**Three-servo leg for walking robots**

**Who needs it and why**
- Robot-kit companies build small walking robots for hobbyists and schools. They want a finished leg to fit to their own bodies, with few different spares to stock.

**What it must do**
- Swing fore and aft, lift, and draw the foot in or out. Each joint travels at least 80° each way from the straight leg.
- Cross 90° in 0.25 s with the foot in the air.
- Stand on 1.8 N at the foot for long spells, up to 40 mm out from the lift joint. Take the same load for one stride at 80 mm out.
- Hold 50 g at the foot's tip with the leg straight out.
- Walk indoors on carpet, smooth floors and loose sand. Adapting it to the ground takes five minutes with hand tools.
- Fit the left or the right side of a robot.

**Size and mass**
- Straight leg: 145 to 185 mm from the host's fixing face to the tip.
- At most 120 g with everything in the box.

**What it fits**
- A flat pad 20 mm square, standing 25 mm proud of the host's body, with two M3 clearance holes 11 mm apart on a level line.
- Three-pin servo headers: 0.64 mm square pins at 2.54 mm pitch.
- A 5 V supply of up to 2.5 A per leg. The host sends the servo pulses and has the power switch.

**Volume and cost**
- 5,000 legs a year.
- Works cost of at most €14 a leg, without tooling.

**The maker**
- A small plastics moulder with hand assembly.
- Its moulds take at most four side slides each.
- It has no metalworking of its own.

## Design

**What the ground asks of the joints**

1. **The foot load sets the torque.** Standing 40 mm out needs 1.8 N × 40 mm = 0.07 N·m for long spells. A stride at 80 mm needs 0.144 N·m. A stock 9 g servo stalls at 0.18 N·m. No lasting rating is published, so I allow half of stall, 0.09 N·m. A 20 g servo class would add about 33 g over three joints and take the leg from 105 to 138 g, past the 120 g limit. A further 2:1 gear stage would halve 600°/s to 300°/s, and 90° would take 0.3 s. The 9 g servo with plastic gears, driving directly, also suits the €14 aim.

**One joint, used three times**

2. **Three like modules in a chain.** The alternative is a knee servo near the hip with a pushrod. Moving 9 g inward by 38 mm saves only 0.088 N × 38 mm = 3 mN·m at the lift joint, and it needs more moulded shapes. So each servo stands in a holder, and a U-shaped bracket carries the next holder or the foot on its web.

3. **Length.** From axis to axis is 28.5 mm of bracket plus half a 19 mm holder: 38 mm. The claw's tip is 80 mm from the knee. From the host's face that makes 9.5 + 38 + 38 + 79.9 = 165 mm.

4. **Support on both sides of the servo.** At full stride the foot is 118 mm from the swing axis and tips that joint with 1.8 N × 118 mm = 0.21 N·m. An arm on the output alone would put this on bearings about 9 mm apart inside the gear cover, with 23 N on each. The U-bracket adds a pivot opposite the output. Over 35 mm the force drops to 6 N.

**Joining a bracket to a servo without play**

5. **The horn is a wedge.** It takes the 20-tooth spline, and its flanks narrow by 5° into a channel in the driven arm. It is 0.1 mm wider than its seat, so the M2 horn screw draws it tight. A stripped spline then costs a horn, not a bracket.

6. **The pivot bolt stays in the holder.** The head of an M3 × 16 bolt lies in a hexagon seat under the servo, so it can neither turn nor back out. A nut below the floor holds it. The arm turns on the bolt through a bush that slides into a dovetail. A hub moulded on the arm's inner face would trap the mould's core, hence the separate bush.

7. **The bracket hooks on.** With bolt and horn in place, a closed U cannot slide on along the axis. It goes onto the bolt tilted by 24° and swings upright over the horn, so the bore is flared to suit.

**Torque, joint by joint**

| Joint | Needed | Available |
|---|---|---|
| Swing | 0.11 N·m to push the body along (friction 0.5 × 1.8 N × 118 mm) | 0.18 peak |
| Lift | 0.07 standing, 0.144 in a stride | 0.09 lasting, 0.18 peak |
| Knee | 0.105 in a stride with the thigh raised 47° (1.8 N × 58 mm) | 0.18 peak |

   The servo's four stages give 261:1. At stall the output gear's teeth carry 0.18 N·m / 4.6 mm = 39 N. The driven arm sees about 2 MPa, counting only the 1.5 mm skin outside the horn's channel: 180 N·mm / (1.5 × 18.6² / 6).

**One fixing pattern, left and right**

8. **Two screws 11 mm apart everywhere.** The host's spacing is repeated on holders, webs and feet: M3 into nuts in the holders, 2.9 mm thread-forming in the feet. Four holes in a diamond let a holder sit along or across a web. The hip holder has nuts on both broad sides, so the leg mounts left or right with its hip horn and bracket refitted half a turn round. Separate left and right mouldings would add moulds and spares.

**Three kinds of ground**

9. **Three exchangeable feet.** A pointed claw digs into carpet, a wedge puts a broad edge on smooth floors, and a pad spreads the load on sand. Being hollow, it first stands on a rim of about 360 mm² (1.8 N / 360 mm² = 5 kPa), and comes down to 0.8 kPa over its full 2,219 mm² only once sand fills it. One universal foot would be either too sharp for sand or too blunt for carpet. The pad has a ribbed neck 20 mm tall on its roof: without it the leg would be 127 mm long, 18 mm too short, and a taller hollow would be deeper for sand to fill.

10. **Hollow feet.** A solid claw would be 19 mm thick at its root, slow to cool and prone to sink marks. Claw and wedge are cored from the root and closed by a common plate that carries the screw bosses.

**Material and leads**

11. **ABS for every moulding.** It shrinks little, which suits fits of 0.05 to 0.1 mm, and it welds by ultrasound. One bulk material serves the cost aim. Folded aluminium brackets would need separate seats for horn and bush, and the maker has no metal shop.

12. **The servos' own leads run to the host.** Each plug passes flat through a window in its holder. A tie holds the knee lead on the thigh's driven arm, and another holds all three leads under the hip bracket. Four more bundle the free run. The swing lead has a loop behind the hip as slack.

**Making**

- Holder (3): moulded. The core forms the pocket and nut channels; four slides form the sides and windows, the maker's limit.
- Bracket (3): moulded. The core leaves past the arm tips, so both channels open that way. Two slides form the arms' outer faces.
- Horn and pivot bush (3 each): simple two-plate moulds.
- Claw and wedge: moulded with drafted cores. The wedge needs one slide for its concave face.
- Pad: two-plate mould, hollow below. The neck narrows upward and leaves the upper half; the pins for its screw holes reach through to the lower one.
- Foot plate (2): two-plate mould, then welded into claw and wedge.
- Bought: servos with leads and plugs, screws, bolts, nuts and ties.

**Assembly and service**

1. Drop the bolt into each holder, run its nut up from below, and click in the link nuts.
2. Feed the plug through the window, lower the servo and drive two ear screws.
3. Centre the servo and press on the horn.
4. Slide a bush into each bracket. Screw the next holder or the foot to its web while a driver still reaches inside.
5. Hook the bracket on, swing it upright and drive the horn screw. Run the locknut up and back it off a third of a turn, for about 0.15 mm of end play.
6. Sweep each joint, then tie the leads with slack.
7. To change a foot, straighten the knee, undo its horn screw and locknut, and take the shin off. Two screws inside the web then free the foot.

**Check against the brief**

- Travel of 80°: to be tested with the leads tied. The servo gives 90°, and the spline's 18° steps can set a joint up to 9° off, which leaves 81°.
- 90° in 0.25 s: to be tested. The bare servo takes 0.15 s.
- Standing at 40 mm: to be tested. The need is 0.07 N·m against an assumed 0.09.
- Stride at 80 mm: to be tested. The need is 0.144 against a stall torque of 0.18 N·m, so for short spells only.
- 50 g straight out: to be tested. The load takes 0.06 N·m and the leg's own weight about 0.02, against the assumed 0.09.
- Three kinds of ground: not yet met on sand, to be tested on carpet and smooth floors. Bare ABS may slip on smooth floors; the wedge then needs a rubber edge. The rigid pad lies flat only under an upright shin, which stands at most 38 mm out. In the 80 mm stride it digs its edge into sand, so it needs a tilting ankle, which isn't in the model yet.
- Foot change in five minutes: to be tested. Four fasteners come out.
- Left or right: met, with nuts on both sides of the hip holder and a half turn of ten whole spline teeth.
- Length of 145 to 185 mm: met with the claw, 165 mm, with the wedge, 149 mm, and with the pad on its neck, 127 + 20 = 147 mm.
- Mass: met, estimated at 105 g with all three feet, against 120 g.
- Host pad and plugs: met. The holes are 11 mm apart on a level line, and the sockets take 0.64 mm pins at 2.54 mm. Swung to 90°, the leg comes 29 mm toward the body, which is 9.5 + 25 = 34.5 mm from the hip axis.
- Supply: met, 3 × 0.7 A = 2.1 A with all servos stalled, against 2.5 A.
- €14: not costed. Stock servos, repeated mouldings and one plastic serve it, but parts, moulding and labour must be added up before release.
- 5,000 legs a year: not shown. That is 15,000 each of holders, brackets, horns and bushes; press and assembly hours have to be worked out.

Weak spots:
- The straight leg cannot stand on 1.8 N: at 118 mm that asks 0.21 N·m. It reaches out only in the air.
- Forcing a joint past stall can strip the acetal gears. Whether a new servo will do as the repair is still to be asked of the buyer.
- Without power the leg goes limp, so the host must set the robot down before it switches off.
- The bolts' threads run in ABS and will wear it. A smooth sleeve must cover them, in a wider bore; the pivot nut could not pass a plain 3 mm shank.
- The knee lead has the longest way, so its plug ends first. A host with distant headers needs an extension; the buyer hasn't yet said where they sit.

design.py (build123d, millimetres) builds the pieces and their assembly, and ends with product, the parts list, where each made piece names the folder of its shop programs. Its other words: bodies: what moves as one, the first standing still; joins: how the copies of a body hold; joints: a tree, each at 0 in the pose drawn; flexible: thin and springy; couples: gears, screws, belts and cables; cables: drawn only; order: each copy with the way it comes from, and how far; show: about six seconds of the product at work; stands: false if it is held, hung or bolted down; mounted: what a wall, door or bench holds; beside: lies by the product; part_of: the larger machine; in_place: wound, tied or threaded where it sits; yearly: how many are made in a year; spec: the ratings, loads, sizes and flows of such a product; drives: what moves each axis; tools: tool points with their payload. Part 1 of 2:

FILE: design.py
"""Three-servo leg for a modular walking robot: three like joint modules and three feet to choose from."""
import math
from functools import cache

from build123d import *

# A joint module lies about its axis: z along the servo's output, z = 0 in the middle of the bracket.
DRAFT = 0.7  # on long faces along a mould's pull
FIX_PITCH = 11  # the series' fixing: two M3 holes, on holders, webs and feet
M3_CLEAR = 3.2
NUT_AF, NUT_H, THIN_NUT_H, LOCKNUT_H, BOLT_HEAD_H = 5.5, 2.4, 1.5, 4, 2
NUT_AC = NUT_AF / math.cos(math.radians(30))
NUT_PLAY = 0.15  # across nuts and bolt heads in their seats

# Servo, the stock 9 g case of 22.8 x 12.2, 15.9 deep under the ears: its long end points to -y and its lead leaves at +y
SERVO_L, SERVO_W, SERVO_R = 22.8, 12.2, 0.5
SERVO_OFF = 5.8  # from the output to the middle of the case
SERVO_BOTTOM, CAP_SEAM, SERVO_TOP, COLLAR_TOP = -9.6, -5.2, 13.5, 16.9
EAR_Z, EAR_T, EAR_L, EAR_PITCH, EAR_HOLE, EAR_SLOT = 6.3, 2.2, 32.2, 27.8, 2.1, 1.1
COLLAR_D, PIN_COVER_D = 11.2, 6
SPLINE_D, SPLINE_ROOT, SPLINE_TEETH, SPLINE_TOP = 4.8, 4.3, 20, 19.6
SERVO_WALL, DECK_Z, DECK_T = 0.6, 6.9, 0.8
CASE_SCREW_D, CASE_SCREW_L, CASE_SCREW_GRID, POST_D = 1, 19, (10, 20.6), 2
MOTOR_D, MOTOR_FLATS, MOTOR_L, MOTOR_SHAFT = 10, 8, 12.6, 1
POT_D, POT_H, POT_SHAFT, POT_SHAFT_TOP, POT_LEG_PITCH = 9, 6, 1.4, 15, 2.5
GEAR_PIN_D, RUN = 1, 0.06  # RUN: play of the gears on their shafts
BOARD_Z, BOARD_T, BOARD_W, BOARD_L = -7.1, 0.8, 7, 20.6
# Four spur stages from the motor on: module, pinion, wheel, underside and width of the wheel
STAGES = [(0.2, 9, 47, 7.9, 1), (0.25, 10, 38, 9.1, 1.4), (0.3, 8, 32, 10.7, 1.9), (0.4, 7, 23, 13.1, 2.6)]
SHIFT, BACKLASH = 0.4, 0.05  # pinions are shifted out and wheels in
PIN_Y = -STAGES[3][0] * (STAGES[3][1] + STAGES[3][2]) / 2
MOTOR_Y = PIN_Y - STAGES[0][0] * (STAGES[0][1] + STAGES[0][2]) / 2
SHAFT_Y = [MOTOR_Y, PIN_Y, 0, PIN_Y, 0]  # motor, three compound gears, output
TRAVEL = 90  # each way from the stretched leg
STOP_R, STOP_D, STOP_H = 3.7, 1, 0.4  # lug on the output gear
SEAM, FLOAT = 0.15, 0.1  # FLOAT: end play of the gears
CHIP, CHIP_LEGS, CHIP_Y = (3, 3, 1), 0.65, -5.6  # eight-pin controller with its bridge
WIRE_D = 1
LEAD_Z = BOARD_Z + BOARD_T + WIRE_D / 2 + 0.05

# Holder
HOLDER_W, HOLDER_H, HOLDER_RIM_L, HOLDER_FLOOR_L = 19, 19.6, 32.6, 28.6
HOLDER_R, HOLDER_EDGE_R = 3.5, 1.1
HOLDER_FLOOR = EAR_Z - HOLDER_H
FIX_Z, FIX_SINK = -3.2, 0.25
POCKET_PLAY, LEAD_IN = 0.25, 0.4  # beside, under and at the lead's end of the servo
POCKET_SHIFT = 0.35  # more room at the far end; the servo goes down along that end, which leaves its lead 1.5 in the groove
GROOVE_W, GROOVE_DEPTH = 3.8, 0.45  # for the lead, from rim to window; as deep as the ear screw behind it allows
POCKET_FLOOR = SERVO_BOTTOM - POCKET_PLAY
BOLT_SEAT = POCKET_FLOOR - BOLT_HEAD_H
WINDOW_W, WINDOW_H, WINDOW_Z, WINDOW_R, WINDOW_DRAFT, WINDOW_EDGE_R = 8.4, 7.8, -3.5, 1.2, 2, 0.6
SLOT_W, SLOT_MOUTH_R = 1.1, 0.9
NUT_SKIN = 1.2  # wall between a link nut and the outside
CRUSH_D, CRUSH_GAP = 0.8, 5.3  # two ribs in each nut channel grip the nut's flats
NIB, NIB_RAMP = 0.1, 2  # each rib swells over the nut's shoulder, and the core strips off it
EAR_PILOT = 1.55
VENT_D, VENT_GRID = 1.3, (8.6, 20)

# Bracket: its arms point to +x, and the driven one is at +z
SPAN, WALL, ARM_W, WEB = 44, 3.6, 18.6, 28.5  # WEB: from the pivot to the web's outer face
CORNER, CORNER_R, EDGE_R = 8.5, 7.5, 1.1
SPARE_X, SPARE_PITCH, SPARE_D, SPARE_SINK = 13.7, 9.6, 3, 0.45
RING_D, RING_W, RING_H = 8.8, 1.1, 0.3
PIVOT_BORE, HORN_BORE = 3.2, 2.3
HOOK_TILT, HOOK_TRAVEL = 24, 11  # the bracket goes onto its bolt tilted, and then swings upright over the horn
HORN_SEAT_D, HORN_SEAT = 4.4, 0.4  # sinks the horn screw two diameters into the output
HEAD_SEAT_D, WEB_FLOOR = 5.9, 2  # counterbores inside the web
SKIN = 1.5  # arm left outside the insert's channel
INSERT_Z, INSERT_EDGE_R = SPAN / 2 - SKIN, 0.5
HORN_W, HORN_T, HORN_NOSE, HORN_NOSE_R = 13, 3.3, 6.6, 4
HORN_FLANK, HORN_GRIP, NOSE_PLAY = 5, 0.1, 0.1  # the horn is a wedge, and this much wider than its seat
BEVEL_X, BEVEL = -2, 10  # lead-in on the horn's back
BUSH_W, BUSH_T, DOVETAIL, BUSH_PLAY = 13.6, 2.6, 10, 0.05
HUB_D, HUB_CUT, HUB_PLAY = 6.5, 1, 0.4  # of the pivot bush; it is open toward the arm's tip
END_PLAY = 0.15  # set by backing the locknut off a third of a turn
HUB_H = INSERT_Z + HOLDER_FLOOR - NUT_H - HUB_PLAY
BOLT_L, LINK_SCREW_L, HORN_SCREW_L, EAR_SCREW_L, FOOT_SCREW_L = 16, 5, 6, 7, 9.5
EAR_COLLAR_D, EAR_COLLAR_T = 4.6, 0.4

# Claw and wedge: the root lies on x = 0, they point to -x, and their outer face is at +z
FOOT_EDGE_R, FOOT_ROOT_R = 1.7, 3.2
CLAW_L, CLAW_TIP_R = 51.2, 3.2
CLAW_HALF_W = (16.1, 13.3, 3)  # at the root, half way and the tip
CLAW_OUTER, CLAW_INNER = (9.6, 7.5, -1.4), (-9.6, -8.3, -6.2)  # heights at the same places
WEDGE_W, WEDGE_TOE_R = 30.8, 1.8
WEDGE_OUTER = [(0.2, 10.2), (-20, 2.2), (-35.4, -15)]
WEDGE_INNER = [(0.2, -9.8), (-15, -10.9), (-32.4, -17.4)]
FOOT_WALL, FOOT_CORE_R = 2.2, 1  # both are hollow
CLAW_CORE_L, WEDGE_CORE_SLANT = 47.5, 12
PLATE_W, PLATE_H, PLATE_R, PLATE_T, PLATE_BEVEL, PLATE_PLAY = 27.5, 15.9, 3.2, 2.2, 14, 0.1  # closes their roots
LEDGE, PLATE_PROUD = 0.8, 0.2  # it is welded onto a ledge and stands proud, so the foot screws clamp only plate and web
WELD_RIDGE = 0.3  # energy director under its rim
FOOT_PILOT, BOSS_D, BOSS_L, RIB_T = 2.4, 6, 9, 1.2

# Pad: its sole lies on z = 0, and its top is set back from the toe
PAD_L, PAD_W, PAD_R, PAD_SKIRT, PAD_H = 46.5, 48.5, 6.5, 1.7, 13.4
PAD_TOP_L, PAD_TOP_W, PAD_TOP_R, PAD_SETBACK, PAD_EDGE_R, PAD_SINK_D = 17.5, 24, 2, 7, 1.2, 3.8
PAD_WALL = 2  # hollow below
PAD_NECK_H, PAD_NECK_W = 20, 15  # on its roof; brings the straight leg to 147

# Plug: three sockets at 2.54 for 0.64 square pins
PLUG_L, PLUG_W, PLUG_T, PLUG_PITCH, PLUG_SOCKET = 14, 7.8, 2.6, 2.54, 1
PLUG_COLLAR_L, PLUG_COLLAR_W, PLUG_COLLAR_T = 4.5, 8, 3  # passes the holder's window
LATCH_X, LATCH_BAY, LATCH_DEPTH, LATCH = 8.2, 5.6, 0.5, (3.4, 1.5)  # three tongues in a bay hold the sockets in
TIE_W, TIE_T, TIE_HEAD, TIE_HEAD_H, BUNDLE_D = 2.5, 0.8, 4.2, 3.5, 3.9

HIP_Z, SWING, LIFT, KNEE = 30.3, 0, 47, -87.5
WEDGE_AT, WEDGE_HEADING, WEDGE_PITCH = (-80.8, -43.5, 9.55), 8, 12.8
PAD_AT, PAD_HEADING = (-92.9, -98.7, 0), 9.5

UP = (Align.CENTER, Align.CENTER, Align.MIN)
DOWN = (Align.CENTER, Align.CENTER, Align.MAX)


def tan(degrees):
    return math.tan(math.radians(degrees))


def polar(radius, degrees):
    return radius * math.cos(math.radians(degrees)), radius * math.sin(math.radians(degrees))


def tongue(radius, length, way):
    """A round end about the origin, and flanks that open by the draft toward way (1 or -1) along x."""
    x, y = polar(radius, 90 + DRAFT)
    wide = y + (length - x) * tan(DRAFT)
    with BuildSketch() as sketch:
        with BuildLine():
            ThreePointArc((way * x, y), (-way * radius, 0), (way * x, -y))
            Polyline((way * x, -y), (way * length, -wide), (way * length, wide), (way * x, y))
        make_face()
    return sketch.sketch


def border(faces):
    """The edges round a patch of faces."""
    edges = [edge for face in faces for edge in face.edges()]
    return [edge for edge in edges if sum(edge.is_same(other) for other in edges) == 1]


# ---------------------------------------------------------------- holder

def holder_slots():
    """The slot down each broad side, with a rounded mouth."""
    top = SLOT_W / 2 + (EAR_Z - POCKET_FLOOR) * tan(DRAFT)
    end, mouth = POCKET_FLOOR + SLOT_W / 2 + POCKET_PLAY, top + SLOT_MOUTH_R
    with BuildPart() as slots:
        with BuildSketch(Plane.YZ):
            with BuildLine():
                flank = Line((SLOT_W / 2, end), (top, EAR_Z - SLOT_MOUTH_R))
                RadiusArc(flank @ 1, (mouth, EAR_Z), SLOT_MOUTH_R)
                Polyline((mouth, EAR_Z), (mouth, EAR_Z + 1), (0, EAR_Z + 1))
                mirror(about=Plane.YZ)
                ThreePointArc(flank @ 0, (0, end - SLOT_W / 2), (-SLOT_W / 2, end))
            make_face()
        extrude(amount=HOLDER_W, both=True)
    return slots.part


def nut_seats():
    """In each nut channel, a V for the nut's lower flats and two ribs; the nut clicks in under their nibs and stays, with or without a screw."""
    with BuildPart() as seats:
        with BuildSketch(Plane.YZ):
            with Locations((0, FIX_Z)):
                Rectangle(2 * FIX_PITCH, NUT_AC, align=(Align.CENTER, Align.MAX))
                with GridLocations(FIX_PITCH, 0, 2, 1):
                    with Locations((0, NUT_AC / 2)):
                        RegularPolygon(NUT_AC, 6, rotation=90, mode=Mode.SUBTRACT)
        extrude(amount=HOLDER_W, both=True)
        with Locations((0, 0, FIX_Z + NUT_AC / 4 + 4 * NIB)):
            with GridLocations(HOLDER_W - 2 * NUT_SKIN - THIN_NUT_H, FIX_PITCH, 2, 2):
                with GridLocations(0, CRUSH_GAP + CRUSH_D, 1, 2):
                    Cylinder(CRUSH_D / 2, NUT_AC, align=DOWN)
                    Cone(CRUSH_D / 2 - NIB, CRUSH_D / 2 + NIB, 4 * NIB, align=DOWN)
                    Cone(CRUSH_D / 2 + NIB, 0, NIB_RAMP, align=UP)
    return seats.part


@cache
def holder_pocket():
    """All that is open toward the rim: four nut channels, the servo's pocket, the lead's groove and the seat of the bolt's head."""
    channel_floor, narrower = FIX_Z - NUT_AC, 2 * NUT_AC * tan(DRAFT)
    with BuildSketch() as channels:
        with GridLocations(0, FIX_PITCH, 1, 2):
            Rectangle(HOLDER_W - 2 * NUT_SKIN - narrower, NUT_AF + NUT_PLAY - narrower)
    with BuildSketch() as room:
        with Locations((0, -POCKET_SHIFT / 2)):
            RectangleRounded(SERVO_W + 2 * POCKET_PLAY, SERVO_L + 2 * POCKET_PLAY + POCKET_SHIFT, SERVO_R)
    with BuildSketch() as groove:
        RectangleRounded(GROOVE_W, SERVO_L / 2 + POCKET_PLAY + GROOVE_DEPTH, SERVO_R / 2, align=(Align.CENTER, Align.MIN))
    with BuildPart() as pocket:
        extrude(Plane.XY.offset(channel_floor) * channels.sketch, EAR_Z + 1 - channel_floor, taper=-DRAFT)
        add(nut_seats(), mode=Mode.SUBTRACT)
        extrude(Plane.XY.offset(POCKET_FLOOR) * room.sketch, EAR_Z + 1 - POCKET_FLOOR, taper=-DRAFT)
        extrude(Plane.XY.offset(WINDOW_Z) * groove.sketch, EAR_Z + 1 - WINDOW_Z, taper=-DRAFT)
        for outline in (channels, room, groove):
            extrude(Plane.XY.offset(EAR_Z - LEAD_IN) * outline.sketch, 1, taper=-40)
        with BuildSketch(Plane.XY.offset(POCKET_FLOOR)):  # it keeps the bolt from turning, and the servo shuts it
            with Locations((0, SERVO_OFF)):
                RegularPolygon((NUT_AF + NUT_PLAY) / 2, 6, major_radius=False)
        extrude(amount=-BOLT_HEAD_H, taper=DRAFT)
        add(holder_slots())
    return pocket.part


@cache
def holder_window():
    """The window in the +y end."""
    with BuildPart() as window:
        with BuildSketch(Plane((0, SERVO_L / 2 - 1, WINDOW_Z), x_dir=(1, 0, 0), z_dir=(0, 1, 0))):
            RectangleRounded(WINDOW_W, WINDOW_H, WINDOW_R)
        extrude(amount=HOLDER_RIM_L / 4, taper=-WINDOW_DRAFT)
    return window.part


@cache
def holder_pilots():
    with BuildPart() as pilots:
        with Locations((0, 0, WINDOW_Z)):
            with GridLocations(0, EAR_PITCH, 1, 2):
                Cone(EAR_PILOT / 2 - (EAR_Z - WINDOW_Z) * tan(DRAFT), EAR_PILOT / 2 + tan(DRAFT), EAR_Z + 1 - WINDOW_Z, align=UP)
    return pilots.part


@cache
def holder_outside():
    with BuildPart() as outside:
        for z, length in ((HOLDER_FLOOR, HOLDER_FLOOR_L), (EAR_Z, HOLDER_RIM_L)):
            with BuildSketch(Plane.XY.offset(z)):
                RectangleRounded(HOLDER_W, length, HOLDER_R)
        loft(ruled=True)
        levels = outside.edges().group_by(Axis.Z)
        fillet(levels[0] + levels[-1], HOLDER_EDGE_R)
    return outside.part


def make_holder():
    with BuildPart() as holder:
        add(holder_outside())
        with PolarLocations(0, 2):
            add(holder_window(), mode=Mode.SUBTRACT)
        fillet([edge for face in holder.faces() for wire in face.inner_wires() for edge in wire.edges()], WINDOW_EDGE_R)
        add([holder_pocket(), holder_pilots()], mode=Mode.SUBTRACT)
        for side in (1, -1):
            with Locations(Plane((side * (HOLDER_W / 2 + 1), 0, FIX_Z), x_dir=(0, 1, 0), z_dir=(side, 0, 0))):
                with GridLocations(FIX_PITCH, 0, 2, 1):
                    CounterSinkHole(M3_CLEAR / 2, M3_CLEAR / 2 + FIX_SINK + 1, HOLDER_W / 4, 90)
        with BuildSketch(Plane.XY.offset(HOLDER_FLOOR)):
            with Locations((0, SERVO_OFF)):
                Circle(PIVOT_BORE / 2)
            with GridLocations(*VENT_GRID, 2, 2):
                Circle(VENT_D / 2)
        extrude(amount=POCKET_FLOOR - HOLDER_FLOOR, taper=DRAFT, mode=Mode.SUBTRACT)
    return holder.part


# ---------------------------------------------------------------- bracket and its inserts

def u_outline(inset, draft=0):
    """The bracket's U seen from the side, inset from its outer face; the arms open by draft."""
    half, back = SPAN / 2 - inset, inset - WEB
    corner = CORNER - inset * (2 - math.sqrt(2))
    arm = [(2 * ARM_W, half + 2 * ARM_W * tan(draft)), (back + corner, half + (back + corner) * tan(draft)), (back, half - corner)]
    with BuildSketch(Plane.XZ) as sketch:
        Polygon(*arm, *[(x, -z) for x, z in reversed(arm)], align=None)
        fillet(sketch.vertices().filter_by(lambda v: v.X < 0), CORNER_R - inset)
    return sketch.sketch


CHANNEL_ROOF = Rot(0, -DRAFT, 0) * Rot(180, 0, 0)  # inserts hang from z = 0


@cache
def dovetail(play=0):
    """The bush's shape; it slides into the idler arm from the tip, and the bolt pins it there."""
    with BuildPart() as body:
        extrude(CHANNEL_ROOF * tongue((BUSH_W - play) / 2, ARM_W, 1), BUSH_T, taper=DOVETAIL)
    return body.part


@cache
def horn_key(width, nose):
    """The horn's shape: straight flanks that narrow toward its back, so that the horn screw wedges it into the driven arm."""
    flank = [(x, width / 2 + x * tan(DRAFT)) for x in (-nose, ARM_W)]
    with BuildSketch() as outline:
        Polygon(*[(x, -y) for x, y in flank], *reversed(flank), align=None)
        fillet(outline.vertices().group_by(Axis.X)[0], HORN_NOSE_R)
    with BuildPart() as body:
        extrude(CHANNEL_ROOF * outline.sketch, HORN_T, taper=-HORN_FLANK)
    return body.part


@cache
def pivot_bore():
    """The bolt's bore through bush (under z = 0) and arm (over it). Each flares to one side for hooking on, and bears on the other."""
    with BuildPart() as bore:
        for z in (-HUB_H - 1, 0, SKIN + 1):
            with BuildSketch(Plane.XY.offset(z)):
                with Locations((-z * tan(HOOK_TILT) / 2, 0)):
                    SlotOverall(PIVOT_BORE + 0.1 + abs(z) * tan(HOOK_TILT), PIVOT_BORE)
        loft(ruled=True)
    return bore.part


ARMS = [Pos(0, 0, INSERT_Z), Rot(180, 0, 0) * Pos(0, 0, INSERT_Z)]  # the inserts' places: driven arm, idler arm
WEB_HOLES = [polar(FIX_PITCH / 2, angle) for angle in range(0, 360, 90)]  # a holder fits along or across the web


@cache
def bracket_blank():
    """The U with its channels and the web's holes."""
    with BuildPart() as blank:
        extrude(u_outline(0) - u_outline(WALL, DRAFT), ARM_W, both=True)
        extrude(tongue(ARM_W / 2, WEB + 1, -1), SPAN, both=True, mode=Mode.INTERSECT)
        fillet(border(blank.faces().filter_by(lambda f: abs(f.normal_at().Y) > 0.9 or f.center().X > 1)), EDGE_R)
        add([ARMS[0] * horn_key(HORN_W - HORN_GRIP, HORN_NOSE + NOSE_PLAY), ARMS[1] * dovetail()], mode=Mode.SUBTRACT)
        with Locations(Plane.YZ.offset(WALL - WEB)):
            with Locations(*WEB_HOLES):
                CounterBoreHole(M3_CLEAR / 2, HEAD_SEAT_D / 2, WALL - WEB_FLOOR, WALL)
    return blank.part


def make_bracket():
    with BuildPart() as bracket:
        add(bracket_blank())
        with BuildSketch(Plane.XZ):  # a low ring round each pivot
            with BuildLine():
                outer, inner = (RING_D / 2, SPAN / 2), (RING_D / 2 - RING_W, SPAN / 2)
                ThreePointArc(outer, ((RING_D - RING_W) / 2, SPAN / 2 + RING_H), inner)
                Line(inner, outer)
            make_face()
            mirror(about=Plane.XZ)
        revolve(axis=Axis.Z)
        for arm in ARMS:
            with Locations(arm * Pos(-SPARE_X, 0, SKIN)):
                with GridLocations(0, SPARE_PITCH, 1, 2):
                    CounterSinkHole(SPARE_D / 2, SPARE_D / 2 + SPARE_SINK, WALL + 1, 90)
        with Locations((0, 0, SPAN / 2)):
            CounterBoreHole(HORN_BORE / 2, HORN_SEAT_D / 2, HORN_SEAT, WALL)
        add(ARMS[1] * pivot_bore(), mode=Mode.SUBTRACT)
    return bracket.part


def insert_blank(body):
    """An insert's outside: it ends flush with the arm's tip."""
    with BuildPart() as blank:
        add(body)
        with BuildSketch(Plane.XY.offset(1)):
            Circle(ARM_W / 2)
        extrude(amount=-HORN_T - 2, taper=-DRAFT, mode=Mode.INTERSECT)
        fillet(blank.faces().sort_by(Axis.Z)[0].edges(), INSERT_EDGE_R)
    return blank.part


def spline(oversize=0):
    """The servo's 20-tooth output spline."""
    step = 180 / SPLINE_TEETH
    with BuildSketch() as sketch:
        Polygon(*[polar(((SPLINE_D, SPLINE_ROOT)[k % 2] + oversize) / 2, k * step) for k in range(2 * SPLINE_TEETH)], align=None)
    return sketch.sketch


def make_horn():
    with BuildPart() as horn:
        add(insert_blank(horn_key(HORN_W, HORN_NOSE)))
        split(bisect_by=Plane(Pos(BEVEL_X, 0, BEVEL_X * tan(DRAFT)) * Rot(0, -BEVEL, 0)), keep=Keep.BOTTOM)
        extrude(Plane.XY.offset(SPLINE_TOP - INSERT_Z) * spline(0.02), -HORN_T, mode=Mode.SUBTRACT)
        with Locations((0, 0, -HORN_T - 0.1)):
            Cone(SPLINE_D / 2 + LEAD_IN, SPLINE_ROOT / 2 - 0.1, 0.7, align=UP, mode=Mode.SUBTRACT)
        Hole(HORN_BORE / 2)
    return horn.part


def make_pivot_bush():
    with BuildPart() as bush:
        add(insert_blank(dovetail(BUSH_PLAY)))
        with BuildSketch(Plane.XY.offset(-HUB_H)):  # the hub lengthens the bearing, and meets the pivot nut if the arm is pressed in
            Circle(HUB_D / 2)
            split(bisect_by=Plane.YZ.offset(HUB_CUT), keep=Keep.BOTTOM)
        extrude(amount=HUB_H - BUSH_T / 2, taper=-DOVETAIL)
        add(pivot_bore(), mode=Mode.SUBTRACT)
    return bush.part


# ---------------------------------------------------------------- feet

def rounded_foot(plan, side, radius):
    """The solid common to a plan and a side profile, rounded along its flanks."""
    with BuildPart() as foot:
        extrude(plan, CLAW_L, both=True)
        extrude(side, CLAW_L, both=True, mode=Mode.INTERSECT)
        fillet(border(foot.faces().filter_by(lambda f: abs(f.normal_at().Z) < 0.01)), radius)
    return foot.part


def between_arcs(first, second):
    """The face between two arcs, each through three points."""
    with BuildSketch() as sketch:
        with BuildLine():
            one, other = ThreePointArc(*first), ThreePointArc(*second)
            Line(one @ 0, other @ 0)
            Line(one @ 1, other @ 1)
        make_face()
    return sketch.sketch


def claw_body(inset, length, root_r, tip_r, edge_r):
    flank = [(-CLAW_L * k / 2, y - inset) for k, y in enumerate(CLAW_HALF_W)]
    stations = (0.2, -CLAW_L / 2, -CLAW_L - 0.2)
    with BuildSketch() as plan:
        add(between_arcs(flank, [(x, -y) for x, y in flank]))
        Rectangle(length, CLAW_L, align=(Align.MAX, Align.CENTER), mode=Mode.INTERSECT)
        fillet(plan.vertices().group_by(Axis.X)[-1], root_r)
        fillet(plan.vertices().group_by(Axis.X)[0], tip_r)
    side = between_arcs([(x, z - inset) for x, z in zip(stations, CLAW_OUTER)], [(x, z + inset) for x, z in zip(stations, CLAW_INNER)])
    return rounded_foot(plan.sketch, Plane.XZ * side, edge_r)


def plate_outline(inset):
    with BuildSketch() as sketch:
        RectangleRounded(PLATE_W - 2 * inset, PLATE_H - 2 * inset, PLATE_R - inset)
    return sketch.sketch


def foot_mouth(slant=0):
    """The foot plate's seat, and behind its ledge the way of the mould's core, which sinks by slant."""
    seat = PLATE_T - PLATE_PROUD
    inset = seat * tan(PLATE_BEVEL)
    with BuildPart() as mouth:
        for depth, less, sink in ((seat, inset + LEDGE, 0), (seat + CLAW_L, inset + LEDGE + CLAW_L * tan(DRAFT), CLAW_L * tan(slant))):
            with BuildSketch(Plane.YZ.offset(-depth)):
                add(Pos(0, -sink) * plate_outline(less))
        loft(ruled=True)
        extrude(Plane.YZ.offset(-seat) * plate_outline(inset), 2 * seat, taper=-PLATE_BEVEL)
    return mouth.part


@cache
def claw_room():
    with BuildPart() as room:
        add(claw_body(FOOT_WALL, CLAW_CORE_L, FOOT_CORE_R + 0.2, FOOT_CORE_R + 0.2, FOOT_CORE_R))
        Box(2 * PLATE_T, 2 * PLATE_W, 2 * PLATE_H)
        add(foot_mouth(), mode=Mode.INTERSECT)
    return room.part


def make_claw():
    with BuildPart() as claw:
        add(claw_body(0, CLAW_L, FOOT_ROOT_R, CLAW_TIP_R, FOOT_EDGE_R))
        add(claw_room(), mode=Mode.SUBTRACT)
    return claw.part


@cache
def wedge_room():
    with BuildPart() as room:
        with BuildSketch(Plane.XZ):
            back = Edge.make_three_point_arc(*WEDGE_OUTER)
            with Locations(back.arc_center):
                Circle(back.radius - FOOT_WALL)
        extrude(amount=WEDGE_W, both=True)
        Box(2 * PLATE_T, 2 * PLATE_W, 2 * PLATE_H)
        add(foot_mouth(WEDGE_CORE_SLANT), mode=Mode.INTERSECT)
    return room.part


def make_wedge():
    with BuildSketch() as side:
        add(between_arcs(WEDGE_OUTER, WEDGE_INNER))
        fillet(side.vertices().sort_by(Axis.X)[:2], WEDGE_TOE_R)
    with BuildSketch() as plan:
        Trapezoid(WEDGE_W, CLAW_L, 90 - DRAFT, rotation=90, align=(Align.CENTER, Align.MIN))
        fillet(plan.vertices().group_by(Axis.X)[-1], FOOT_ROOT_R)
    with BuildPart() as wedge:
        add(rounded_foot(plan.sketch, Plane.XZ * side.sketch, FOOT_EDGE_R))
        add(wedge_room(), mode=Mode.SUBTRACT)
    return wedge.part


def screw_bosses():
    """Two bosses for the foot screws that hang from z = 0, tied by a rib."""
    with BuildPart() as bosses:
        with BuildSketch(Plane.XY.offset(-BOSS_L)):
            with GridLocations(0, FIX_PITCH, 1, 2):
                Circle(BOSS_D / 2)
        extrude(amount=BOSS_L - 1, taper=-DRAFT)
        with BuildSketch(Plane.XY.offset(-BOSS_L / 2 - 1)):
            Rectangle(RIB_T, FIX_PITCH)
        extrude(amount=BOSS_L / 2, taper=-DRAFT)
    return bosses.part


def screw_pilots(sink_d, depth=BOSS_L):
    """The bosses' pilot holes, countersunk at z = 0."""
    with BuildPart() as pilots:
        with GridLocations(0, FIX_PITCH, 1, 2):
            Cone(FOOT_PILOT / 2 - depth * tan(DRAFT), FOOT_PILOT / 2, depth, align=DOWN)
            Cone(sink_d / 2 - 1, sink_d / 2, 1, align=DOWN)
    return pilots.part


def make_foot_plate():
    rim = PLATE_PLAY + (PLATE_T - PLATE_PROUD) * tan(PLATE_BEVEL)
    underside = Plane((0, 0, -PLATE_T), x_dir=(0, 1, 0))
    with BuildPart() as plate:
        extrude(underside * plate_outline(rim), -WELD_RIDGE, taper=45)
        extrude(underside * plate_outline(rim + 2 * WELD_RIDGE + 0.1), -WELD_RIDGE, taper=-45, mode=Mode.SUBTRACT)
        extrude(underside * plate_outline(rim), PLATE_T, taper=-PLATE_BEVEL)
        add(screw_bosses())
        add(screw_pilots(M3_CLEAR), mode=Mode.SUBTRACT)
    return plate.part


def pad_body(inset):
    """The pad's pyramid on its skirt; with an inset, the room under it."""
    with BuildPart() as body:
        for z, less in ((-inset, 0), (PAD_SKIRT - inset / 2, PAD_SKIRT * tan(5))):
            with BuildSketch(Plane.XY.offset(z)):
                RectangleRounded(PAD_L - 2 * (inset + less), PAD_W - 2 * (inset + less), PAD_R - inset - less)
        with BuildSketch(Plane.XY.offset(PAD_H - inset)):
            with Locations((PAD_SETBACK, 0)):
                RectangleRounded(PAD_TOP_L - inset / 2, PAD_TOP_W - inset / 2, PAD_TOP_R)
        loft(ruled=True)
        levels = body.edges().filter_by(lambda e: abs((e @ 0).Z - (e @ 1).Z) < 1e-6).group_by(Axis.Z)
        fillet(levels[1] + levels[2], PAD_EDGE_R)
    return body.part


def pad_neck():
    """Two ribbed bosses for the foot screws, from within the pad's roof up to z = 0; they narrow upward."""
    height = PAD_NECK_H + PAD_WALL / 2
    wider = height * tan(DRAFT)
    with BuildPart() as neck:
        with BuildSketch(Plane.XY.offset(-height)):
            with GridLocations(0, FIX_PITCH, 1, 2):
                Circle(BOSS_D / 2 + wider)
        extrude(amount=height, taper=DRAFT)
        with BuildSketch(Plane.XY.offset(-height)):
            with GridLocations(0, FIX_PITCH, 1, 2):
                Rectangle(PAD_NECK_W, RIB_T + 2 * wider)
        extrude(amount=height, taper=DRAFT)
        with BuildSketch(Plane.XY.offset(-height)):
            Rectangle(RIB_T + 2 * wider, FIX_PITCH)
        extrude(amount=height, taper=DRAFT)
    return neck.part


def make_pad():
    with BuildPart() as pad:
        add(pad_body(0))
        add(pad_body(PAD_WALL), mode=Mode.SUBTRACT)
        with Locations((PAD_SETBACK, 0, PAD_H + PAD_NECK_H)):
            add(pad_neck())
            add(screw_pilots(PAD_SINK_D, PAD_NECK_H + 2 * PAD_WALL), mode=Mode.SUBTRACT)  # right through the roof
    return pad.part


# ---------------------------------------------------------------- the bought servo

def case_outline(inset=0):
    """The servo's outline; with an inset, the room inside its wall and between the corner posts."""
    with BuildSketch() as sketch:
        with Locations((0, -SERVO_OFF)):
            RectangleRounded(SERVO_W - 2 * inset, SERVO_L - 2 * inset, SERVO_R)
            if inset:
                with GridLocations(*CASE_SCREW_GRID, 2, 2):
                    Circle(POST_D / 2, mode=Mode.SUBTRACT)
    return sketch.sketch


def motor_outline(play=0):
    with BuildSketch() as sketch:
        Circle(MOTOR_D / 2 + play)
        Rectangle(2 * MOTOR_D, MOTOR_FLATS + 2 * play, mode=Mode.INTERSECT)
    return sketch.sketch


CASE_SCREWS = [Pos(0, -SERVO_OFF, SERVO_BOTTOM + SERVO_WALL) * spot * Rot(180, 0, 0) for spot in GridLocations(*CASE_SCREW_GRID, 2, 2).local_locations]
CEILING = COLLAR_TOP - SERVO_WALL - FLOAT


def make_servo_case():
    with BuildPart() as case:
        extrude(Plane.XY.offset(CAP_SEAM) * case_outline(), EAR_Z - CAP_SEAM)
        chamfer(case.edges().group_by(Axis.Z)[0], SEAM)
        extrude(Plane.XY.offset(EAR_Z) * case_outline(SERVO_WALL + 0.02), DECK_Z + DECK_T - EAR_Z)
        extrude(Plane.XY.offset(CAP_SEAM) * case_outline(SERVO_WALL), DECK_Z - POT_H - CAP_SEAM, mode=Mode.SUBTRACT)
        with BuildSketch(Plane.XY.offset(DECK_Z)):
            Circle(POT_D / 2)
            add(Pos(0, MOTOR_Y) * motor_outline())
        extrude(amount=-POT_H, mode=Mode.SUBTRACT)
        with Locations((0, 0, DECK_Z + DECK_T)):
            Hole((POT_SHAFT + RUN) / 2, DECK_T)
            with Locations((0, PIN_Y)):
                Hole(GEAR_PIN_D / 2, 2 * GEAR_PIN_D)
            with Locations((0, MOTOR_Y)):
                Hole(1.5 * MOTOR_SHAFT, DECK_T)
        with Locations(*CASE_SCREWS):
            Hole(CASE_SCREW_D / 2, CASE_SCREW_L)
    return case.part


def make_servo_cover():
    reach = TRAVEL + 2 * math.degrees(math.asin(STOP_D / 2 / STOP_R)) + 2
    with BuildPart() as cover:
        extrude(Plane.XY.offset(EAR_Z) * case_outline(), SERVO_TOP - EAR_Z)
        with BuildSketch(Plane.XY.offset(EAR_Z)):
            with Locations((0, -SERVO_OFF)):
                RectangleRounded(SERVO_W, EAR_L, SERVO_R)
                with GridLocations(0, EAR_PITCH, 1, 2):
                    Circle(EAR_HOLE / 2, mode=Mode.SUBTRACT)
                with GridLocations(0, EAR_L, 1, 2):
                    Rectangle(EAR_SLOT, EAR_L - EAR_PITCH, mode=Mode.SUBTRACT)
        extrude(amount=EAR_T)
        with BuildSketch(Plane.XY.offset(SERVO_TOP)):
            Circle(COLLAR_D / 2 - 0.05)
            with Locations((0, PIN_Y)):
                Circle(PIN_COVER_D / 2)
        extrude(amount=COLLAR_TOP - SERVO_TOP)
        extrude(Plane.XY.offset(EAR_Z) * case_outline(SERVO_WALL), SERVO_TOP - SERVO_WALL - EAR_Z, mode=Mode.SUBTRACT)
        with BuildSketch(Plane.XY.offset(CEILING)):
            Circle(COLLAR_D / 2 - SERVO_WALL)
            with Locations((0, PIN_Y)):
                Circle(PIN_COVER_D / 2 - SERVO_WALL)
        extrude(amount=DECK_Z - CEILING, mode=Mode.SUBTRACT)
        with Locations(*[(*polar(STOP_R, 90 + way * reach), CEILING) for way in (1, -1)]):  # end stops
            Cylinder(STOP_D / 2, STOP_H, align=DOWN)
        with Locations((0, 0, COLLAR_TOP)):
            Hole((SPLINE_D + RUN) / 2, 1)
        with Locations((0, PIN_Y, CEILING)):
            Cylinder(GEAR_PIN_D / 2, SERVO_WALL / 2, align=UP, mode=Mode.SUBTRACT)
        with Locations(*CASE_SCREWS):
            Hole(CASE_SCREW_D / 2, CASE_SCREW_L)
    return cover.part


def make_servo_cap():
    floor = SERVO_BOTTOM + SERVO_WALL
    with BuildPart() as cap:
        extrude(Plane.XY.offset(SERVO_BOTTOM) * case_outline(), CAP_SEAM - SERVO_BOTTOM)
        chamfer(cap.edges().group_by(Axis.Z)[-1], SEAM)
        extrude(Plane.XY.offset(floor) * case_outline(SERVO_WALL), CAP_SEAM - floor, mode=Mode.SUBTRACT)
        with Locations((0, -SERVO_OFF, floor)):  # ledges under the board
            with GridLocations(0, BOARD_L - 2, 1, 2):
                Box(BOARD_W - 1, 1, BOARD_Z - floor, align=UP)
        with Locations((0, SERVO_L / 2 - SERVO_OFF, LEAD_Z)):  # the notch pinches the lead
            Box(3 * WIRE_D + 0.2, 4 * SERVO_WALL, WIRE_D + 0.1, mode=Mode.SUBTRACT)
        with Locations(*CASE_SCREWS):
            Hole(CASE_SCREW_D / 2, CASE_SCREW_L)
            Cylinder(0.9 * CASE_SCREW_D, SERVO_WALL, align=UP, mode=Mode.SUBTRACT)
    return cap.part


def make_servo_screw():
    with BuildPart() as screw:
        Cylinder(CASE_SCREW_D / 2, CASE_SCREW_L, align=DOWN)
        Cylinder(0.85 * CASE_SCREW_D, SERVO_WALL - FLOAT, align=UP)
    return screw.part


def make_servo_motor():
    with BuildPart() as motor:
        extrude(Plane.XY.offset(DECK_Z) * motor_outline(), -MOTOR_L)
        with Locations((0, 0, DECK_Z)):
            Hole((MOTOR_SHAFT + RUN) / 2, MOTOR_L - 1)
        with Locations((0, 0, BOARD_Z + BOARD_T)):  # two tags, soldered to the board
            with GridLocations(BOARD_W - 2, 0, 2, 1):
                Box(0.3, 1.2, DECK_Z - MOTOR_L - BOARD_Z - BOARD_T, align=UP)
    return motor.part


def teeth(module, count, shift):
    """Involute teeth of 20 degrees, the first one on +x."""
    pressure = math.radians(20)
    pitch = module * count / 2
    base, root, tip = pitch * math.cos(pressure), pitch - module * (1.2 - shift), pitch + module * (0.9 + shift)

    def half_angle(radius):
        roll = math.acos(min(1, base / radius))
        return math.degrees((math.pi / 2 + 2 * shift * tan(20) - BACKLASH / module / 2) / count + tan(20) - pressure - math.tan(roll) + roll)

    radii = (root, (max(root, base) + tip) / 2, tip)
    edges = []
    for middle in (k * 360 / count for k in range(count)):
        rise, fall = ([polar(r, middle + way * half_angle(r)) for r in radii] for way in (-1, 1))
        edges += [Edge.make_three_point_arc(*rise), Edge.make_line(rise[2], fall[2]), Edge.make_three_point_arc(*reversed(fall)),
                  Edge.make_line(fall[0], polar(root, middle + 360 / count - half_angle(root)))]
    return Face(Wire(edges))


def make_servo_pinion():
    module, count, _, z, width = STAGES[0]
    with BuildPart() as pinion:
        extrude(Plane.XY.offset(z - FLOAT) * teeth(module, count, SHIFT), width + 3 * FLOAT)
        with Locations((0, 0, z)):
            Cylinder(MOTOR_SHAFT / 2, MOTOR_L - FLOAT, align=DOWN)
    return pinion.part


def make_servo_gear(number):
    """Compound gear 1, 2 or 3: the wheel of one stage under the pinion of the next, loose on its shaft."""
    module, _, count, z, width = STAGES[number - 1]
    next_module, next_count = STAGES[number][:2]
    top = STAGES[number + 1][3] if number < 3 else CEILING
    with BuildPart() as gear:
        extrude(Plane.XY.offset(z) * teeth(module, count, -SHIFT), width)
        extrude(Plane.XY.offset(z + width) * teeth(next_module, next_count, SHIFT), top - FLOAT - z - width)
        if number < 3:
            with Locations((0, 0, z)):
                Cylinder(1.1, z - DECK_Z - DECK_T - FLOAT, align=DOWN)
        Hole(((GEAR_PIN_D if number % 2 else POT_SHAFT) + RUN) / 2, 2 * COLLAR_TOP)
    return gear.part


def make_servo_pot_shaft():
    with BuildPart() as shaft:
        with Locations((0, 0, POT_SHAFT_TOP)):
            Cylinder(POT_SHAFT / 2, POT_SHAFT_TOP - DECK_Z + POT_H - 1, align=DOWN)
            with Locations((POT_SHAFT * 0.8, 0)):  # the flat that keys it to the output
                Box(POT_SHAFT, POT_SHAFT, POT_SHAFT_TOP - STAGES[3][3], align=DOWN, mode=Mode.SUBTRACT)
    return shaft.part


HORN_THREAD_L = SPLINE_TOP - POT_SHAFT_TOP - FLOAT


def make_servo_output():
    module, _, count, z, width = STAGES[3]
    with BuildPart() as output:
        extrude(Plane.XY.offset(z) * teeth(module, count, -SHIFT), width)
        with Locations((0, 0, z + width)):
            Cylinder(SPLINE_D / 2 + 0.5, CEILING - FLOAT - z - width, align=UP)
            Cylinder(SPLINE_D / 2, COLLAR_TOP + FLOAT - z - width, align=UP)
            with Locations((0, STOP_R)):
                Cylinder(STOP_D / 2, STOP_H, align=UP)
        extrude(Plane.XY.offset(SPLINE_TOP) * spline(), COLLAR_TOP + FLOAT - SPLINE_TOP)
        with Locations((0, 0, SPLINE_TOP)):
            Hole(1, HORN_THREAD_L)
        add(make_servo_pot_shaft(), mode=Mode.SUBTRACT)
    return output.part


def make_servo_pin():
    with BuildPart() as pin:
        with Locations((0, 0, CEILING + SERVO_WALL / 2)):
            Cylinder(GEAR_PIN_D / 2, CEILING + SERVO_WALL / 2 - DECK_Z - DECK_T + 2 * GEAR_PIN_D, align=DOWN)
    return pin.part


def make_servo_potentiometer():
    with BuildPart() as pot:
        with Locations((0, 0, DECK_Z)):
            Cylinder(POT_D / 2, POT_H, align=DOWN)
            Hole((POT_SHAFT + RUN) / 2, POT_H - 1 + FLOAT)
        with Locations((0, 1 - POT_D / 2 + 0.5, BOARD_Z + BOARD_T)):  # three legs, soldered to the board
            with GridLocations(POT_LEG_PITCH, 0, 3, 1):
                Box(0.7, 0.3, DECK_Z - POT_H - BOARD_Z - BOARD_T, align=UP)
    return pot.part


def make_servo_board():
    with BuildPart() as board:
        with Locations((0, -SERVO_OFF, BOARD_Z)):
            Box(BOARD_W, BOARD_L, BOARD_T, align=UP)
        with Locations((0, 0, BOARD_Z + BOARD_T)):  # its capacitors and resistors
            with GridLocations(1.6, 2.4, 4, 2):
                Box(0.8, 1.6, 0.6, align=UP)
    return board.part


def make_servo_chip():
    length, width, height = CHIP
    with BuildPart() as chip:
        with Locations((0, 0, FLOAT)):
            Box(width, length, height, align=UP)
        with GridLocations(width + 0.8, CHIP_LEGS, 2, 4):
            Box(1, 0.3, height / 2, align=UP)
    return chip.part


# ---------------------------------------------------------------- bought fasteners, plugs and ties

def pan_screw(d, length, head_d, head_h, point=0, collar=False):
    """A cross-recessed pan head screw; with a point, it forms its own thread."""
    with BuildPart() as screw:
        with BuildSketch(Plane.XZ):
            with BuildLine():
                tip = [(d / 10, -length), (d / 2, point - length)] if point else [(0.38 * d, -length), (d / 2, 0.12 * d - length)]
                Polyline((0.3 * head_d, head_h), (0, head_h), (0, -length), *tip, (d / 2, 0), (head_d / 2, 0), (head_d / 2, 0.4 * head_h))
                TangentArc((head_d / 2, 0.4 * head_h), (0.3 * head_d, head_h), tangent=(0, 1))
            make_face()
        revolve(axis=Axis.Z)
        if collar:
            Cylinder(EAR_COLLAR_D / 2, EAR_COLLAR_T, align=UP)
        for plane in (Plane.XZ, Plane.YZ):
            with BuildSketch(plane):
                Polygon((0.32 * head_d, head_h + 0.1), (-0.32 * head_d, head_h + 0.1), (-0.1 * d, 0.2 * head_h), (0.1 * d, 0.2 * head_h), align=None)
            extrude(amount=0.13 * d, both=True, mode=Mode.SUBTRACT)
    return screw.part


def m3_nut(height, collar=0):
    """A hexagon nut; with a collar, it has a nylon insert."""
    cone = (NUT_AC - NUT_AF) / 2 * tan(38)
    with BuildPart() as nut:
        with BuildSketch(Plane.XZ):
            crown = [(2.6, height), (2.6, height + collar - 0.5), (2.2, height + collar), (1.9, height + collar), (1.9, height + collar - 0.3), (1.5, height + collar - 0.3)] if collar else [(1.5, height)]
            Polygon((1.5, 0), (NUT_AF / 2, 0), (NUT_AC / 2 + 0.01, cone), (NUT_AC / 2 + 0.01, height - cone), (NUT_AF / 2, height), *crown, align=None)
        revolve(axis=Axis.Z)
        with BuildSketch():
            RegularPolygon(NUT_AC / 2, 6)
        extrude(amount=height + collar, mode=Mode.INTERSECT)
    return nut.part


def make_pivot_bolt():
    with BuildPart() as bolt:
        Cylinder(1.5, BOLT_L, align=DOWN)
        chamfer(bolt.edges().sort_by(Axis.Z)[0], 0.35)
        add(m3_nut(BOLT_HEAD_H))
        Cylinder(1.5, BOLT_HEAD_H, align=UP)
    return bolt.part


def make_plug():
    """The lead enters at x = 0, and the host's pins at the far end."""
    with BuildPart() as plug:
        with BuildSketch(Plane.YZ):
            Rectangle(PLUG_W, PLUG_T)
        extrude(amount=PLUG_L)
        chamfer(plug.edges().filter_by(Axis.X).group_by(Axis.Z)[-1], 0.5)  # the keyed side
        with BuildSketch(Plane.YZ):
            RectangleRounded(PLUG_COLLAR_W, PLUG_COLLAR_T, 0.3)
        extrude(amount=PLUG_COLLAR_L)
        with BuildSketch(Plane.XY.offset(-PLUG_T / 2)):
            with Locations((LATCH_X, 0)):
                Rectangle(LATCH_BAY, PLUG_COLLAR_W)
            with Locations((LATCH_X - LATCH_BAY / 2, 0)):
                with GridLocations(0, PLUG_PITCH, 1, 3):
                    Rectangle(*LATCH, align=(Align.MIN, Align.CENTER), mode=Mode.SUBTRACT)
        extrude(amount=LATCH_DEPTH, mode=Mode.SUBTRACT)
        for x, size, depth in ((PLUG_L, PLUG_SOCKET, -PLUG_L / 2), (0, 1.9 * WIRE_D, PLUG_COLLAR_L)):
            with BuildSketch(Plane.YZ.offset(x)):
                with GridLocations(PLUG_PITCH, 0, 3, 1):
                    Rectangle(size, size)
            extrude(amount=depth, mode=Mode.SUBTRACT)
    return plug.part


def tie_head():
    """A cable tie's head on z = 0, with its tail cut flush."""
    with BuildPart() as head:
        with BuildSketch():
            RectangleRounded(TIE_HEAD, TIE_HEAD, TIE_T)
        extrude(amount=TIE_HEAD_H)
        fillet(head.edges().group_by(Axis.Z)[-1], TIE_T / 2)
        with BuildSketch(Plane.XY.offset(TIE_HEAD_H)):
            with Locations((0, TIE_T)):
                Rectangle(TIE_W + 0.4, TIE_T)
        extrude(amount=-TIE_HEAD_H / 2, mode=Mode.SUBTRACT)
    return head.part


def make_bundle_tie():
    """Closed round leads that run along x."""
    with BuildPart() as tie:
        Cylinder(BUNDLE_D / 2 + TIE_T, TIE_W, rotation=(0, 90, 0))
        with Locations((0, 0, BUNDLE_D / 2 + TIE_T / 4)):
            add(tie_head())
        Cylinder(BUNDLE_D / 2, TIE_HEAD, rotation=(0, 90, 0), mode=Mode.SUBTRACT)
    return tie.part


def make_arm_tie(leads, head_side):
    """Closed through an arm's two spare holes, over leads that lie on its outer face at z = 0."""
    inside, room = SPARE_PITCH - TIE_T, leads * WIRE_D + 0.2
    with BuildPart() as tie:
        with BuildSketch(Plane.YZ):
            with Locations((0, (room - WALL - 0.2) / 2)):
                RectangleRounded(inside + 2 * TIE_T, room + WALL + 0.2 + 2 * TIE_T, 2 * TIE_T)
                RectangleRounded(inside, room + WALL + 0.2, TIE_T, mode=Mode.SUBTRACT)
        extrude(amount=TIE_W / 2, both=True)
        with Locations((0, head_side * SPARE_PITCH / 2, room - TIE_T if leads == 1 else TIE_T)):
            add(tie_head())
    return tie.part



def frames(swing, lift, knee):
    """The three servos' places and the three brackets'; the second and third servo face opposite ways."""
    hip = Pos(0, 0, HIP_Z)
    first = hip * Rot(0, 0, swing)
    lifter = first * Pos(-WEB - HOLDER_W / 2, FIX_Z, -SERVO_OFF) * Rot(90, 0, 0)
    second = lifter * Rot(0, 0, -lift)
    bender = second * Pos(-WEB - HOLDER_W / 2, SERVO_OFF, FIX_Z) * Rot(180, 0, 0)
    return [hip, lifter * Rot(0, 0, 180), bender * Rot(0, 0, 180)], [first, second, bender * Rot(0, 0, knee)]


def train(servo, angle):
    """The places of pinion, compound gears and output, each turned into mesh with the next."""
    angles = [angle]
    for k in reversed(range(len(STAGES))):
        _, pinion, wheel, _, _ = STAGES[k]
        line = math.copysign(90, SHAFT_Y[k] - SHAFT_Y[k + 1])
        angles.insert(0, line + 180 + 180 / pinion - (angles[0] - line) * wheel / pinion)
    return [servo * Pos(0, y, 0) * Rot(0, 0, turn % 360) for y, turn in zip(SHAFT_Y, angles)]


SERVOS, BRACKETS = frames(SWING, LIFT, KNEE)
HOLDERS = [servo * Pos(0, -SERVO_OFF, 0) for servo in SERVOS]
TRAINS = [train(servo, angle) for servo, angle in zip(SERVOS, (SWING, -LIFT, KNEE))]
CLAW_PLACE = BRACKETS[2] * Pos(-WEB - PLATE_PROUD, 0, 0) * Rot(90, 0, 0)
WEDGE_PLACE = Pos(WEDGE_AT) * Rot(0, 0, WEDGE_HEADING) * Rot(0, WEDGE_PITCH, 0)
PAD_PLACE = Pos(PAD_AT) * Rot(0, 0, PAD_HEADING)
PLATE_PLACES = [foot * Pos(PLATE_PROUD, 0, 0) * Rot(0, 90, 0) for foot in (CLAW_PLACE, WEDGE_PLACE)]


def web_screws(bracket, first):
    """Two screws in opposite holes of a web: across it (first = 0) or along it (1)."""
    return [bracket * Plane.YZ.offset(WEB_FLOOR - WEB).location * Pos(spot) for spot in WEB_HOLES[first::2]]


def link_nuts(holder, side):
    """Two nuts in the channels of the holder's +x (side = 1) or -x wall."""
    return [holder * Pos(side * (HOLDER_W / 2 - NUT_SKIN - 0.02), way * FIX_PITCH / 2, FIX_Z) * Rot(0, -90 * side, 0) for way in (1, -1)]


# ---------------------------------------------------------------- leads
# A way is a list of rows: body, point, the direction across the flat lead (None: level), and the pitch of its wires.

def at(place, x=0, y=0, z=0):
    return (place * Pos(x, y, z)).position


def toward(place, x=0, y=0, z=0):
    return at(place, x, y, z) - at(place)


def row(body, point, across=None, pitch=WIRE_D):
    return body, Vector(point), across and Vector(across), pitch


def headings(way):
    points = [point for _, point, _, _ in way]
    legs = [(b - a).normalized() for a, b in zip(points, points[1:])]
    return [(a + b).normalized() for a, b in zip([legs[0], *legs], [*legs, legs[-1]])]


def planes(way):
    """At each row: x along the lead, y across it, z square to its flat side."""
    return [Plane(point, ahead, ahead.cross(across or ahead.cross(Vector(0, 0, 1)))) for (_, point, across, _), ahead in zip(way, headings(way))]


def layer(way, height):
    """One lead's way in a stack of leads."""
    return [row(body, plane.origin - plane.z_dir * height * WIRE_D, plane.y_dir) for (body, *_), plane in zip(way, planes(way))]


def from_servo(k, body):
    """From the pads of a servo's board (ground at -x, signal at +x), through the notch in its cap and the holder's window."""
    return [row(body, at(SERVOS[k], 0, y, LEAD_Z - droop), toward(SERVOS[k], x=1)) for y, droop in ((3.2, 0), (5.8, 0), (9.1, 0.8))]


def into_plug(plug):
    return [row("base", at(plug, x), toward(plug, y=-1), PLUG_PITCH) for x in (0, PLUG_COLLAR_L - 0.5)]


def wires(way):
    """Ground, supply and signal, side by side."""
    return [{"d": WIRE_D, "finish": finish, "through": [[body, plane.origin + plane.y_dir * k * pitch, plane.x_dir] for (body, _, _, pitch), plane in zip(way, planes(way))]}
            for k, finish in ((-1, "#6b3418 plastic"), (0, "#d22a12 plastic"), (1, "#f58a14 plastic"))]

HIP_TIE = BRACKETS[0] * ARMS[1] * Pos(-SPARE_X, 0, SKIN)
THIGH_TIE = BRACKETS[1] * ARMS[0] * Pos(-SPARE_X, 0, SKIN)
PLUGS = [Pos(-22.7, -46.5, PLUG_COLLAR_T / 2) * Rot(0, 0, 185),
         Pos(-35.9, -60.2, PLUG_COLLAR_T / 2) * Rot(0, 0, 215),
         Pos(35.5, -21.8, 7.6) * Rot(0, 0, -36) * Rot(0, 22, 0) * Rot(-15, 0, 0)]
TRUNK = [*[row("hip", at(HIP_TIE, x, 0, 1.5 * WIRE_D + 0.1)) for x in (-3, 0, 3)],
         *[row("base", point) for point in ((-6.2, -2, 5.4), (-1, -5.4, 4), (5, -5.3, 5), (9.6, -3.9, 5), (12.6, -3.7, 5), (15.6, -3.9, 5), (20, -5.6, 7), (23.4, -8, 11),
                                            (27.6, -11, 13), (30.6, -14.6, 12.3), (31.8, -17, 11.3), (32.7, -19.5, 10.2))]]
TAIL = [row("base", point) for point in ((30.6, -26, 8), (26.6, -33.6, 6), (23, -37.3, 5.3), (20.6, -39.1, 5), (18, -40.9, 4.7), (9.4, -45.6, 4),
                                         (-3, -48.4, 3.4), (-9, -48.8, 3.2), (-11.8, -48.8, 3.2), (-14.6, -48.8, 3.2))]
TIES = [planes(way)[k].location * Rot(roll, 0, 0) for way, k, roll in ((TRUNK, 7, 180), (TRUNK, 13, 80), (TAIL, 3, 60), (TAIL, 8, 115))]

SWING_LEAD = [*from_servo(0, "base"),  # its loop behind the hip is the slack for the whole swing
              *[row(body, point) for body, point in (("base", (0.3, 15.5, 21.8)), ("base", (-0.8, 22, 17.6)), ("hip", (-5.5, 27, 12)), ("hip", (-13, 25.6, 8.2)),
                                                     ("hip", (-19.4, 18, 7)), ("hip", (-23, 9, 6.2)), ("hip", (-22.6, 2, 5.4)))],
              *layer(TRUNK, -1), row("base", (31, -24.2, 8)), row("base", (25.8, -27.8, 6.8)), row("base", (25, -33.6, 5.2)),
              *layer(TAIL, -0.5)[2:], row("base", (-18.5, -47.2, 2.2), None, 1.7), *into_plug(PLUGS[0])]
LIFT_LEAD = [*from_servo(1, "hip"),
             row("hip", (-36.2, 2.2, 10.6), (-1, -0.6, 0)), row("hip", (-31.5, 2, 7.9), (-0.3, -1, 0)), row("hip", (-23, 0.5, 7.5)),
             *layer(TRUNK, 1), *layer(TAIL, 0.5), row("base", (-20.4, -51.4, 4)), row("base", (-29.5, -56, 2.4), None, 1.7), *into_plug(PLUGS[1])]
KNEE_LEAD = [*from_servo(2, "thigh"),  # it runs back over the holder to the thigh's corner, out of the sweep of the shin's idler arm
             *[row("thigh", at(BRACKETS[1], *point), toward(BRACKETS[1], *across)) for point, across in (
                 ((-36.4, 18.2, 4.9), (-1, 0.7, 0.4)), ((-32.4, 19.2, 7.6), (-0.3, 1, 0.5)), ((-27.6, 17.8, 10.8), (0.4, 1, 0.3)), ((-24.8, 14, 14.8), (0.8, 1, 0.6)),
                 ((-24.4, 7.8, 19.8), (1, 0.7, 1)), ((-21.6, 2.2, 22), (0.6, 1, 0.3)))],
             *[row("thigh", at(THIGH_TIE, x, 0.6, WIRE_D / 2 + 0.1), toward(THIGH_TIE, y=1)) for x in (-3, 0, 3)],
             *[row("thigh", at(BRACKETS[1], *point), toward(BRACKETS[1], *across)) for point, across in (
                 ((-2, 1.2, 24.6), (0, 1, 0)), ((5.6, -0.6, 24), (0.2, 1, 0)), ((11, -3.3, 20.4), (0.3, 1, 0)))],
             row("hip", (-35, -16, 11.6), (1, 0, 0.6)), row("hip", (-35.4, -9.6, 9.6), (1, 0, 0.2)), row("hip", (-31.5, -3.6, 7.2)), row("hip", (-23.5, -0.6, 6.4)),
             *layer(TRUNK, 0)[:-1], *into_plug(PLUGS[2])]


if __name__ == "__main__":
    holder, bracket, horn, pivot_bush = make_holder(), make_bracket(), make_horn(), make_pivot_bush()
    claw, wedge, pad, foot_plate = make_claw(), make_wedge(), make_pad(), make_foot_plate()
    case, cover, cap, case_screw = make_servo_case(), make_servo_cover(), make_servo_cap(), make_servo_screw()
    motor, pinion, pin, output = make_servo_motor(), make_servo_pinion(), make_servo_pin(), make_servo_output()
    first_gear, second_gear, third_gear = (make_servo_gear(number) for number in (1, 2, 3))
    pot, pot_shaft, board, chip = make_servo_potentiometer(), make_servo_pot_shaft(), make_servo_board(), make_servo_chip()
    ear_screw, horn_screw = pan_screw(2, EAR_SCREW_L, 3.4, 1.6, 1.6, collar=True), pan_screw(2, HORN_SCREW_L, 4, 1.6)
    link_screw, foot_screw = pan_screw(3, LINK_SCREW_L, 5.6, 2.4), pan_screw(2.9, FOOT_SCREW_L, 5.5, 2.4, 2.3)
    bolt, nut, link_nut, locknut = make_pivot_bolt(), m3_nut(NUT_H), m3_nut(THIN_NUT_H), m3_nut(NUT_H, LOCKNUT_H - NUT_H)
    plug, bundle_tie, hip_tie, thigh_tie = make_plug(), make_bundle_tie(), make_arm_tie(3, 1), make_arm_tie(1, 1)
    assembly = Compound(children=[
        *[place * holder for place in HOLDERS],  # Holder
        *[place * bracket for place in BRACKETS],  # Bracket
        *[place * ARMS[0] * horn for place in BRACKETS],  # Horn
        *[place * ARMS[1] * pivot_bush for place in BRACKETS],  # Pivot bush
        CLAW_PLACE * claw,  # Claw-1
        WEDGE_PLACE * wedge,  # Wedge-1
        PAD_PLACE * pad,  # Pad-1
        *[place * foot_plate for place in PLATE_PLACES],  # Foot plate
        *[place * case for place in SERVOS],  # Servo case
        *[place * cover for place in SERVOS],  # Servo cover
        *[place * cap for place in SERVOS],  # Servo cap
        *[place * spot * case_screw for place in SERVOS for spot in CASE_SCREWS],  # Servo screw
        *[place * Pos(0, MOTOR_Y, 0) * motor for place in SERVOS],  # Servo motor
        *[place * Pos(0, PIN_Y, 0) * pin for place in SERVOS],  # Servo pin
        *[place * pot for place in SERVOS],  # Servo potentiometer
        *[place * board for place in SERVOS],  # Servo board
        *[place * Pos(0, CHIP_Y, BOARD_Z + BOARD_T) * chip for place in SERVOS],  # Servo chip
        *[places[0] * pinion for places in TRAINS],  # Servo pinion
        *[places[1] * first_gear for places in TRAINS],  # Servo first gear
        *[places[2] * second_gear for places in TRAINS],  # Servo second gear
        *[places[3] * third_gear for places in TRAINS],  # Servo third gear
        *[places[4] * output for places in TRAINS],  # Servo output
        *[places[4] * pot_shaft for places in TRAINS],  # Servo wiper shaft
        *[place * Pos(0, way * EAR_PITCH / 2, EAR_Z + EAR_T) * ear_screw for place in HOLDERS for way in (1, -1)],  # Ear screw
        *[place * Pos(0, 0, SPAN / 2 - HORN_SEAT) * horn_screw for place in BRACKETS],  # Horn screw
        *[place * Pos(0, 0, BOLT_SEAT) * bolt for place in SERVOS],  # Pivot bolt
        *[place * Pos(0, 0, HOLDER_FLOOR - NUT_H) * nut for place in SERVOS],  # Pivot nut
        *[place * Rot(180, 0, 0) * Pos(0, 0, SPAN / 2 + END_PLAY) * locknut for place in SERVOS],  # Locknut
        *[spot * link_screw for spot in web_screws(BRACKETS[0], 1) + web_screws(BRACKETS[1], 0)],  # Link screw
        *[spot * link_nut for spot in link_nuts(HOLDERS[0], 1) + link_nuts(HOLDERS[1], -1) + link_nuts(HOLDERS[2], -1) + link_nuts(HOLDERS[0], -1)],  # Link nut
        *[spot * foot_screw for spot in web_screws(BRACKETS[2], 1)],  # Foot screw
        *[place * plug for place in PLUGS],  # Plug
        *[place * bundle_tie for place in TIES],  # Bundle tie
        HIP_TIE * hip_tie,  # Hip tie-1
        THIGH_TIE * thigh_tie,  # Thigh tie-1
    ])


def copies(name, *numbers):
    return [f"{name}-{number}" for number in numbers]


AXES = ["swing", "lift", "knee"]
LINKS = ["base", "hip", "thigh", "shin"]
POSE = [SWING, LIFT, KNEE]
SENSE = [1, -1, 1]  # lift and knee count upward
CLAW_TIP = list(at(CLAW_PLACE, -CLAW_L, 0, (CLAW_OUTER[2] + CLAW_INNER[2]) / 2))
WHEELS = ["pinion", "first gear", "second gear", "third gear"]
GREEN, GREY, BLACK = "#4db82e plastic", "#55565c plastic", "black plastic"
SERVO = "hobby servo micro 9 g, 4.8 to 6 V, 0.18 N m, plastic gears 261:1"
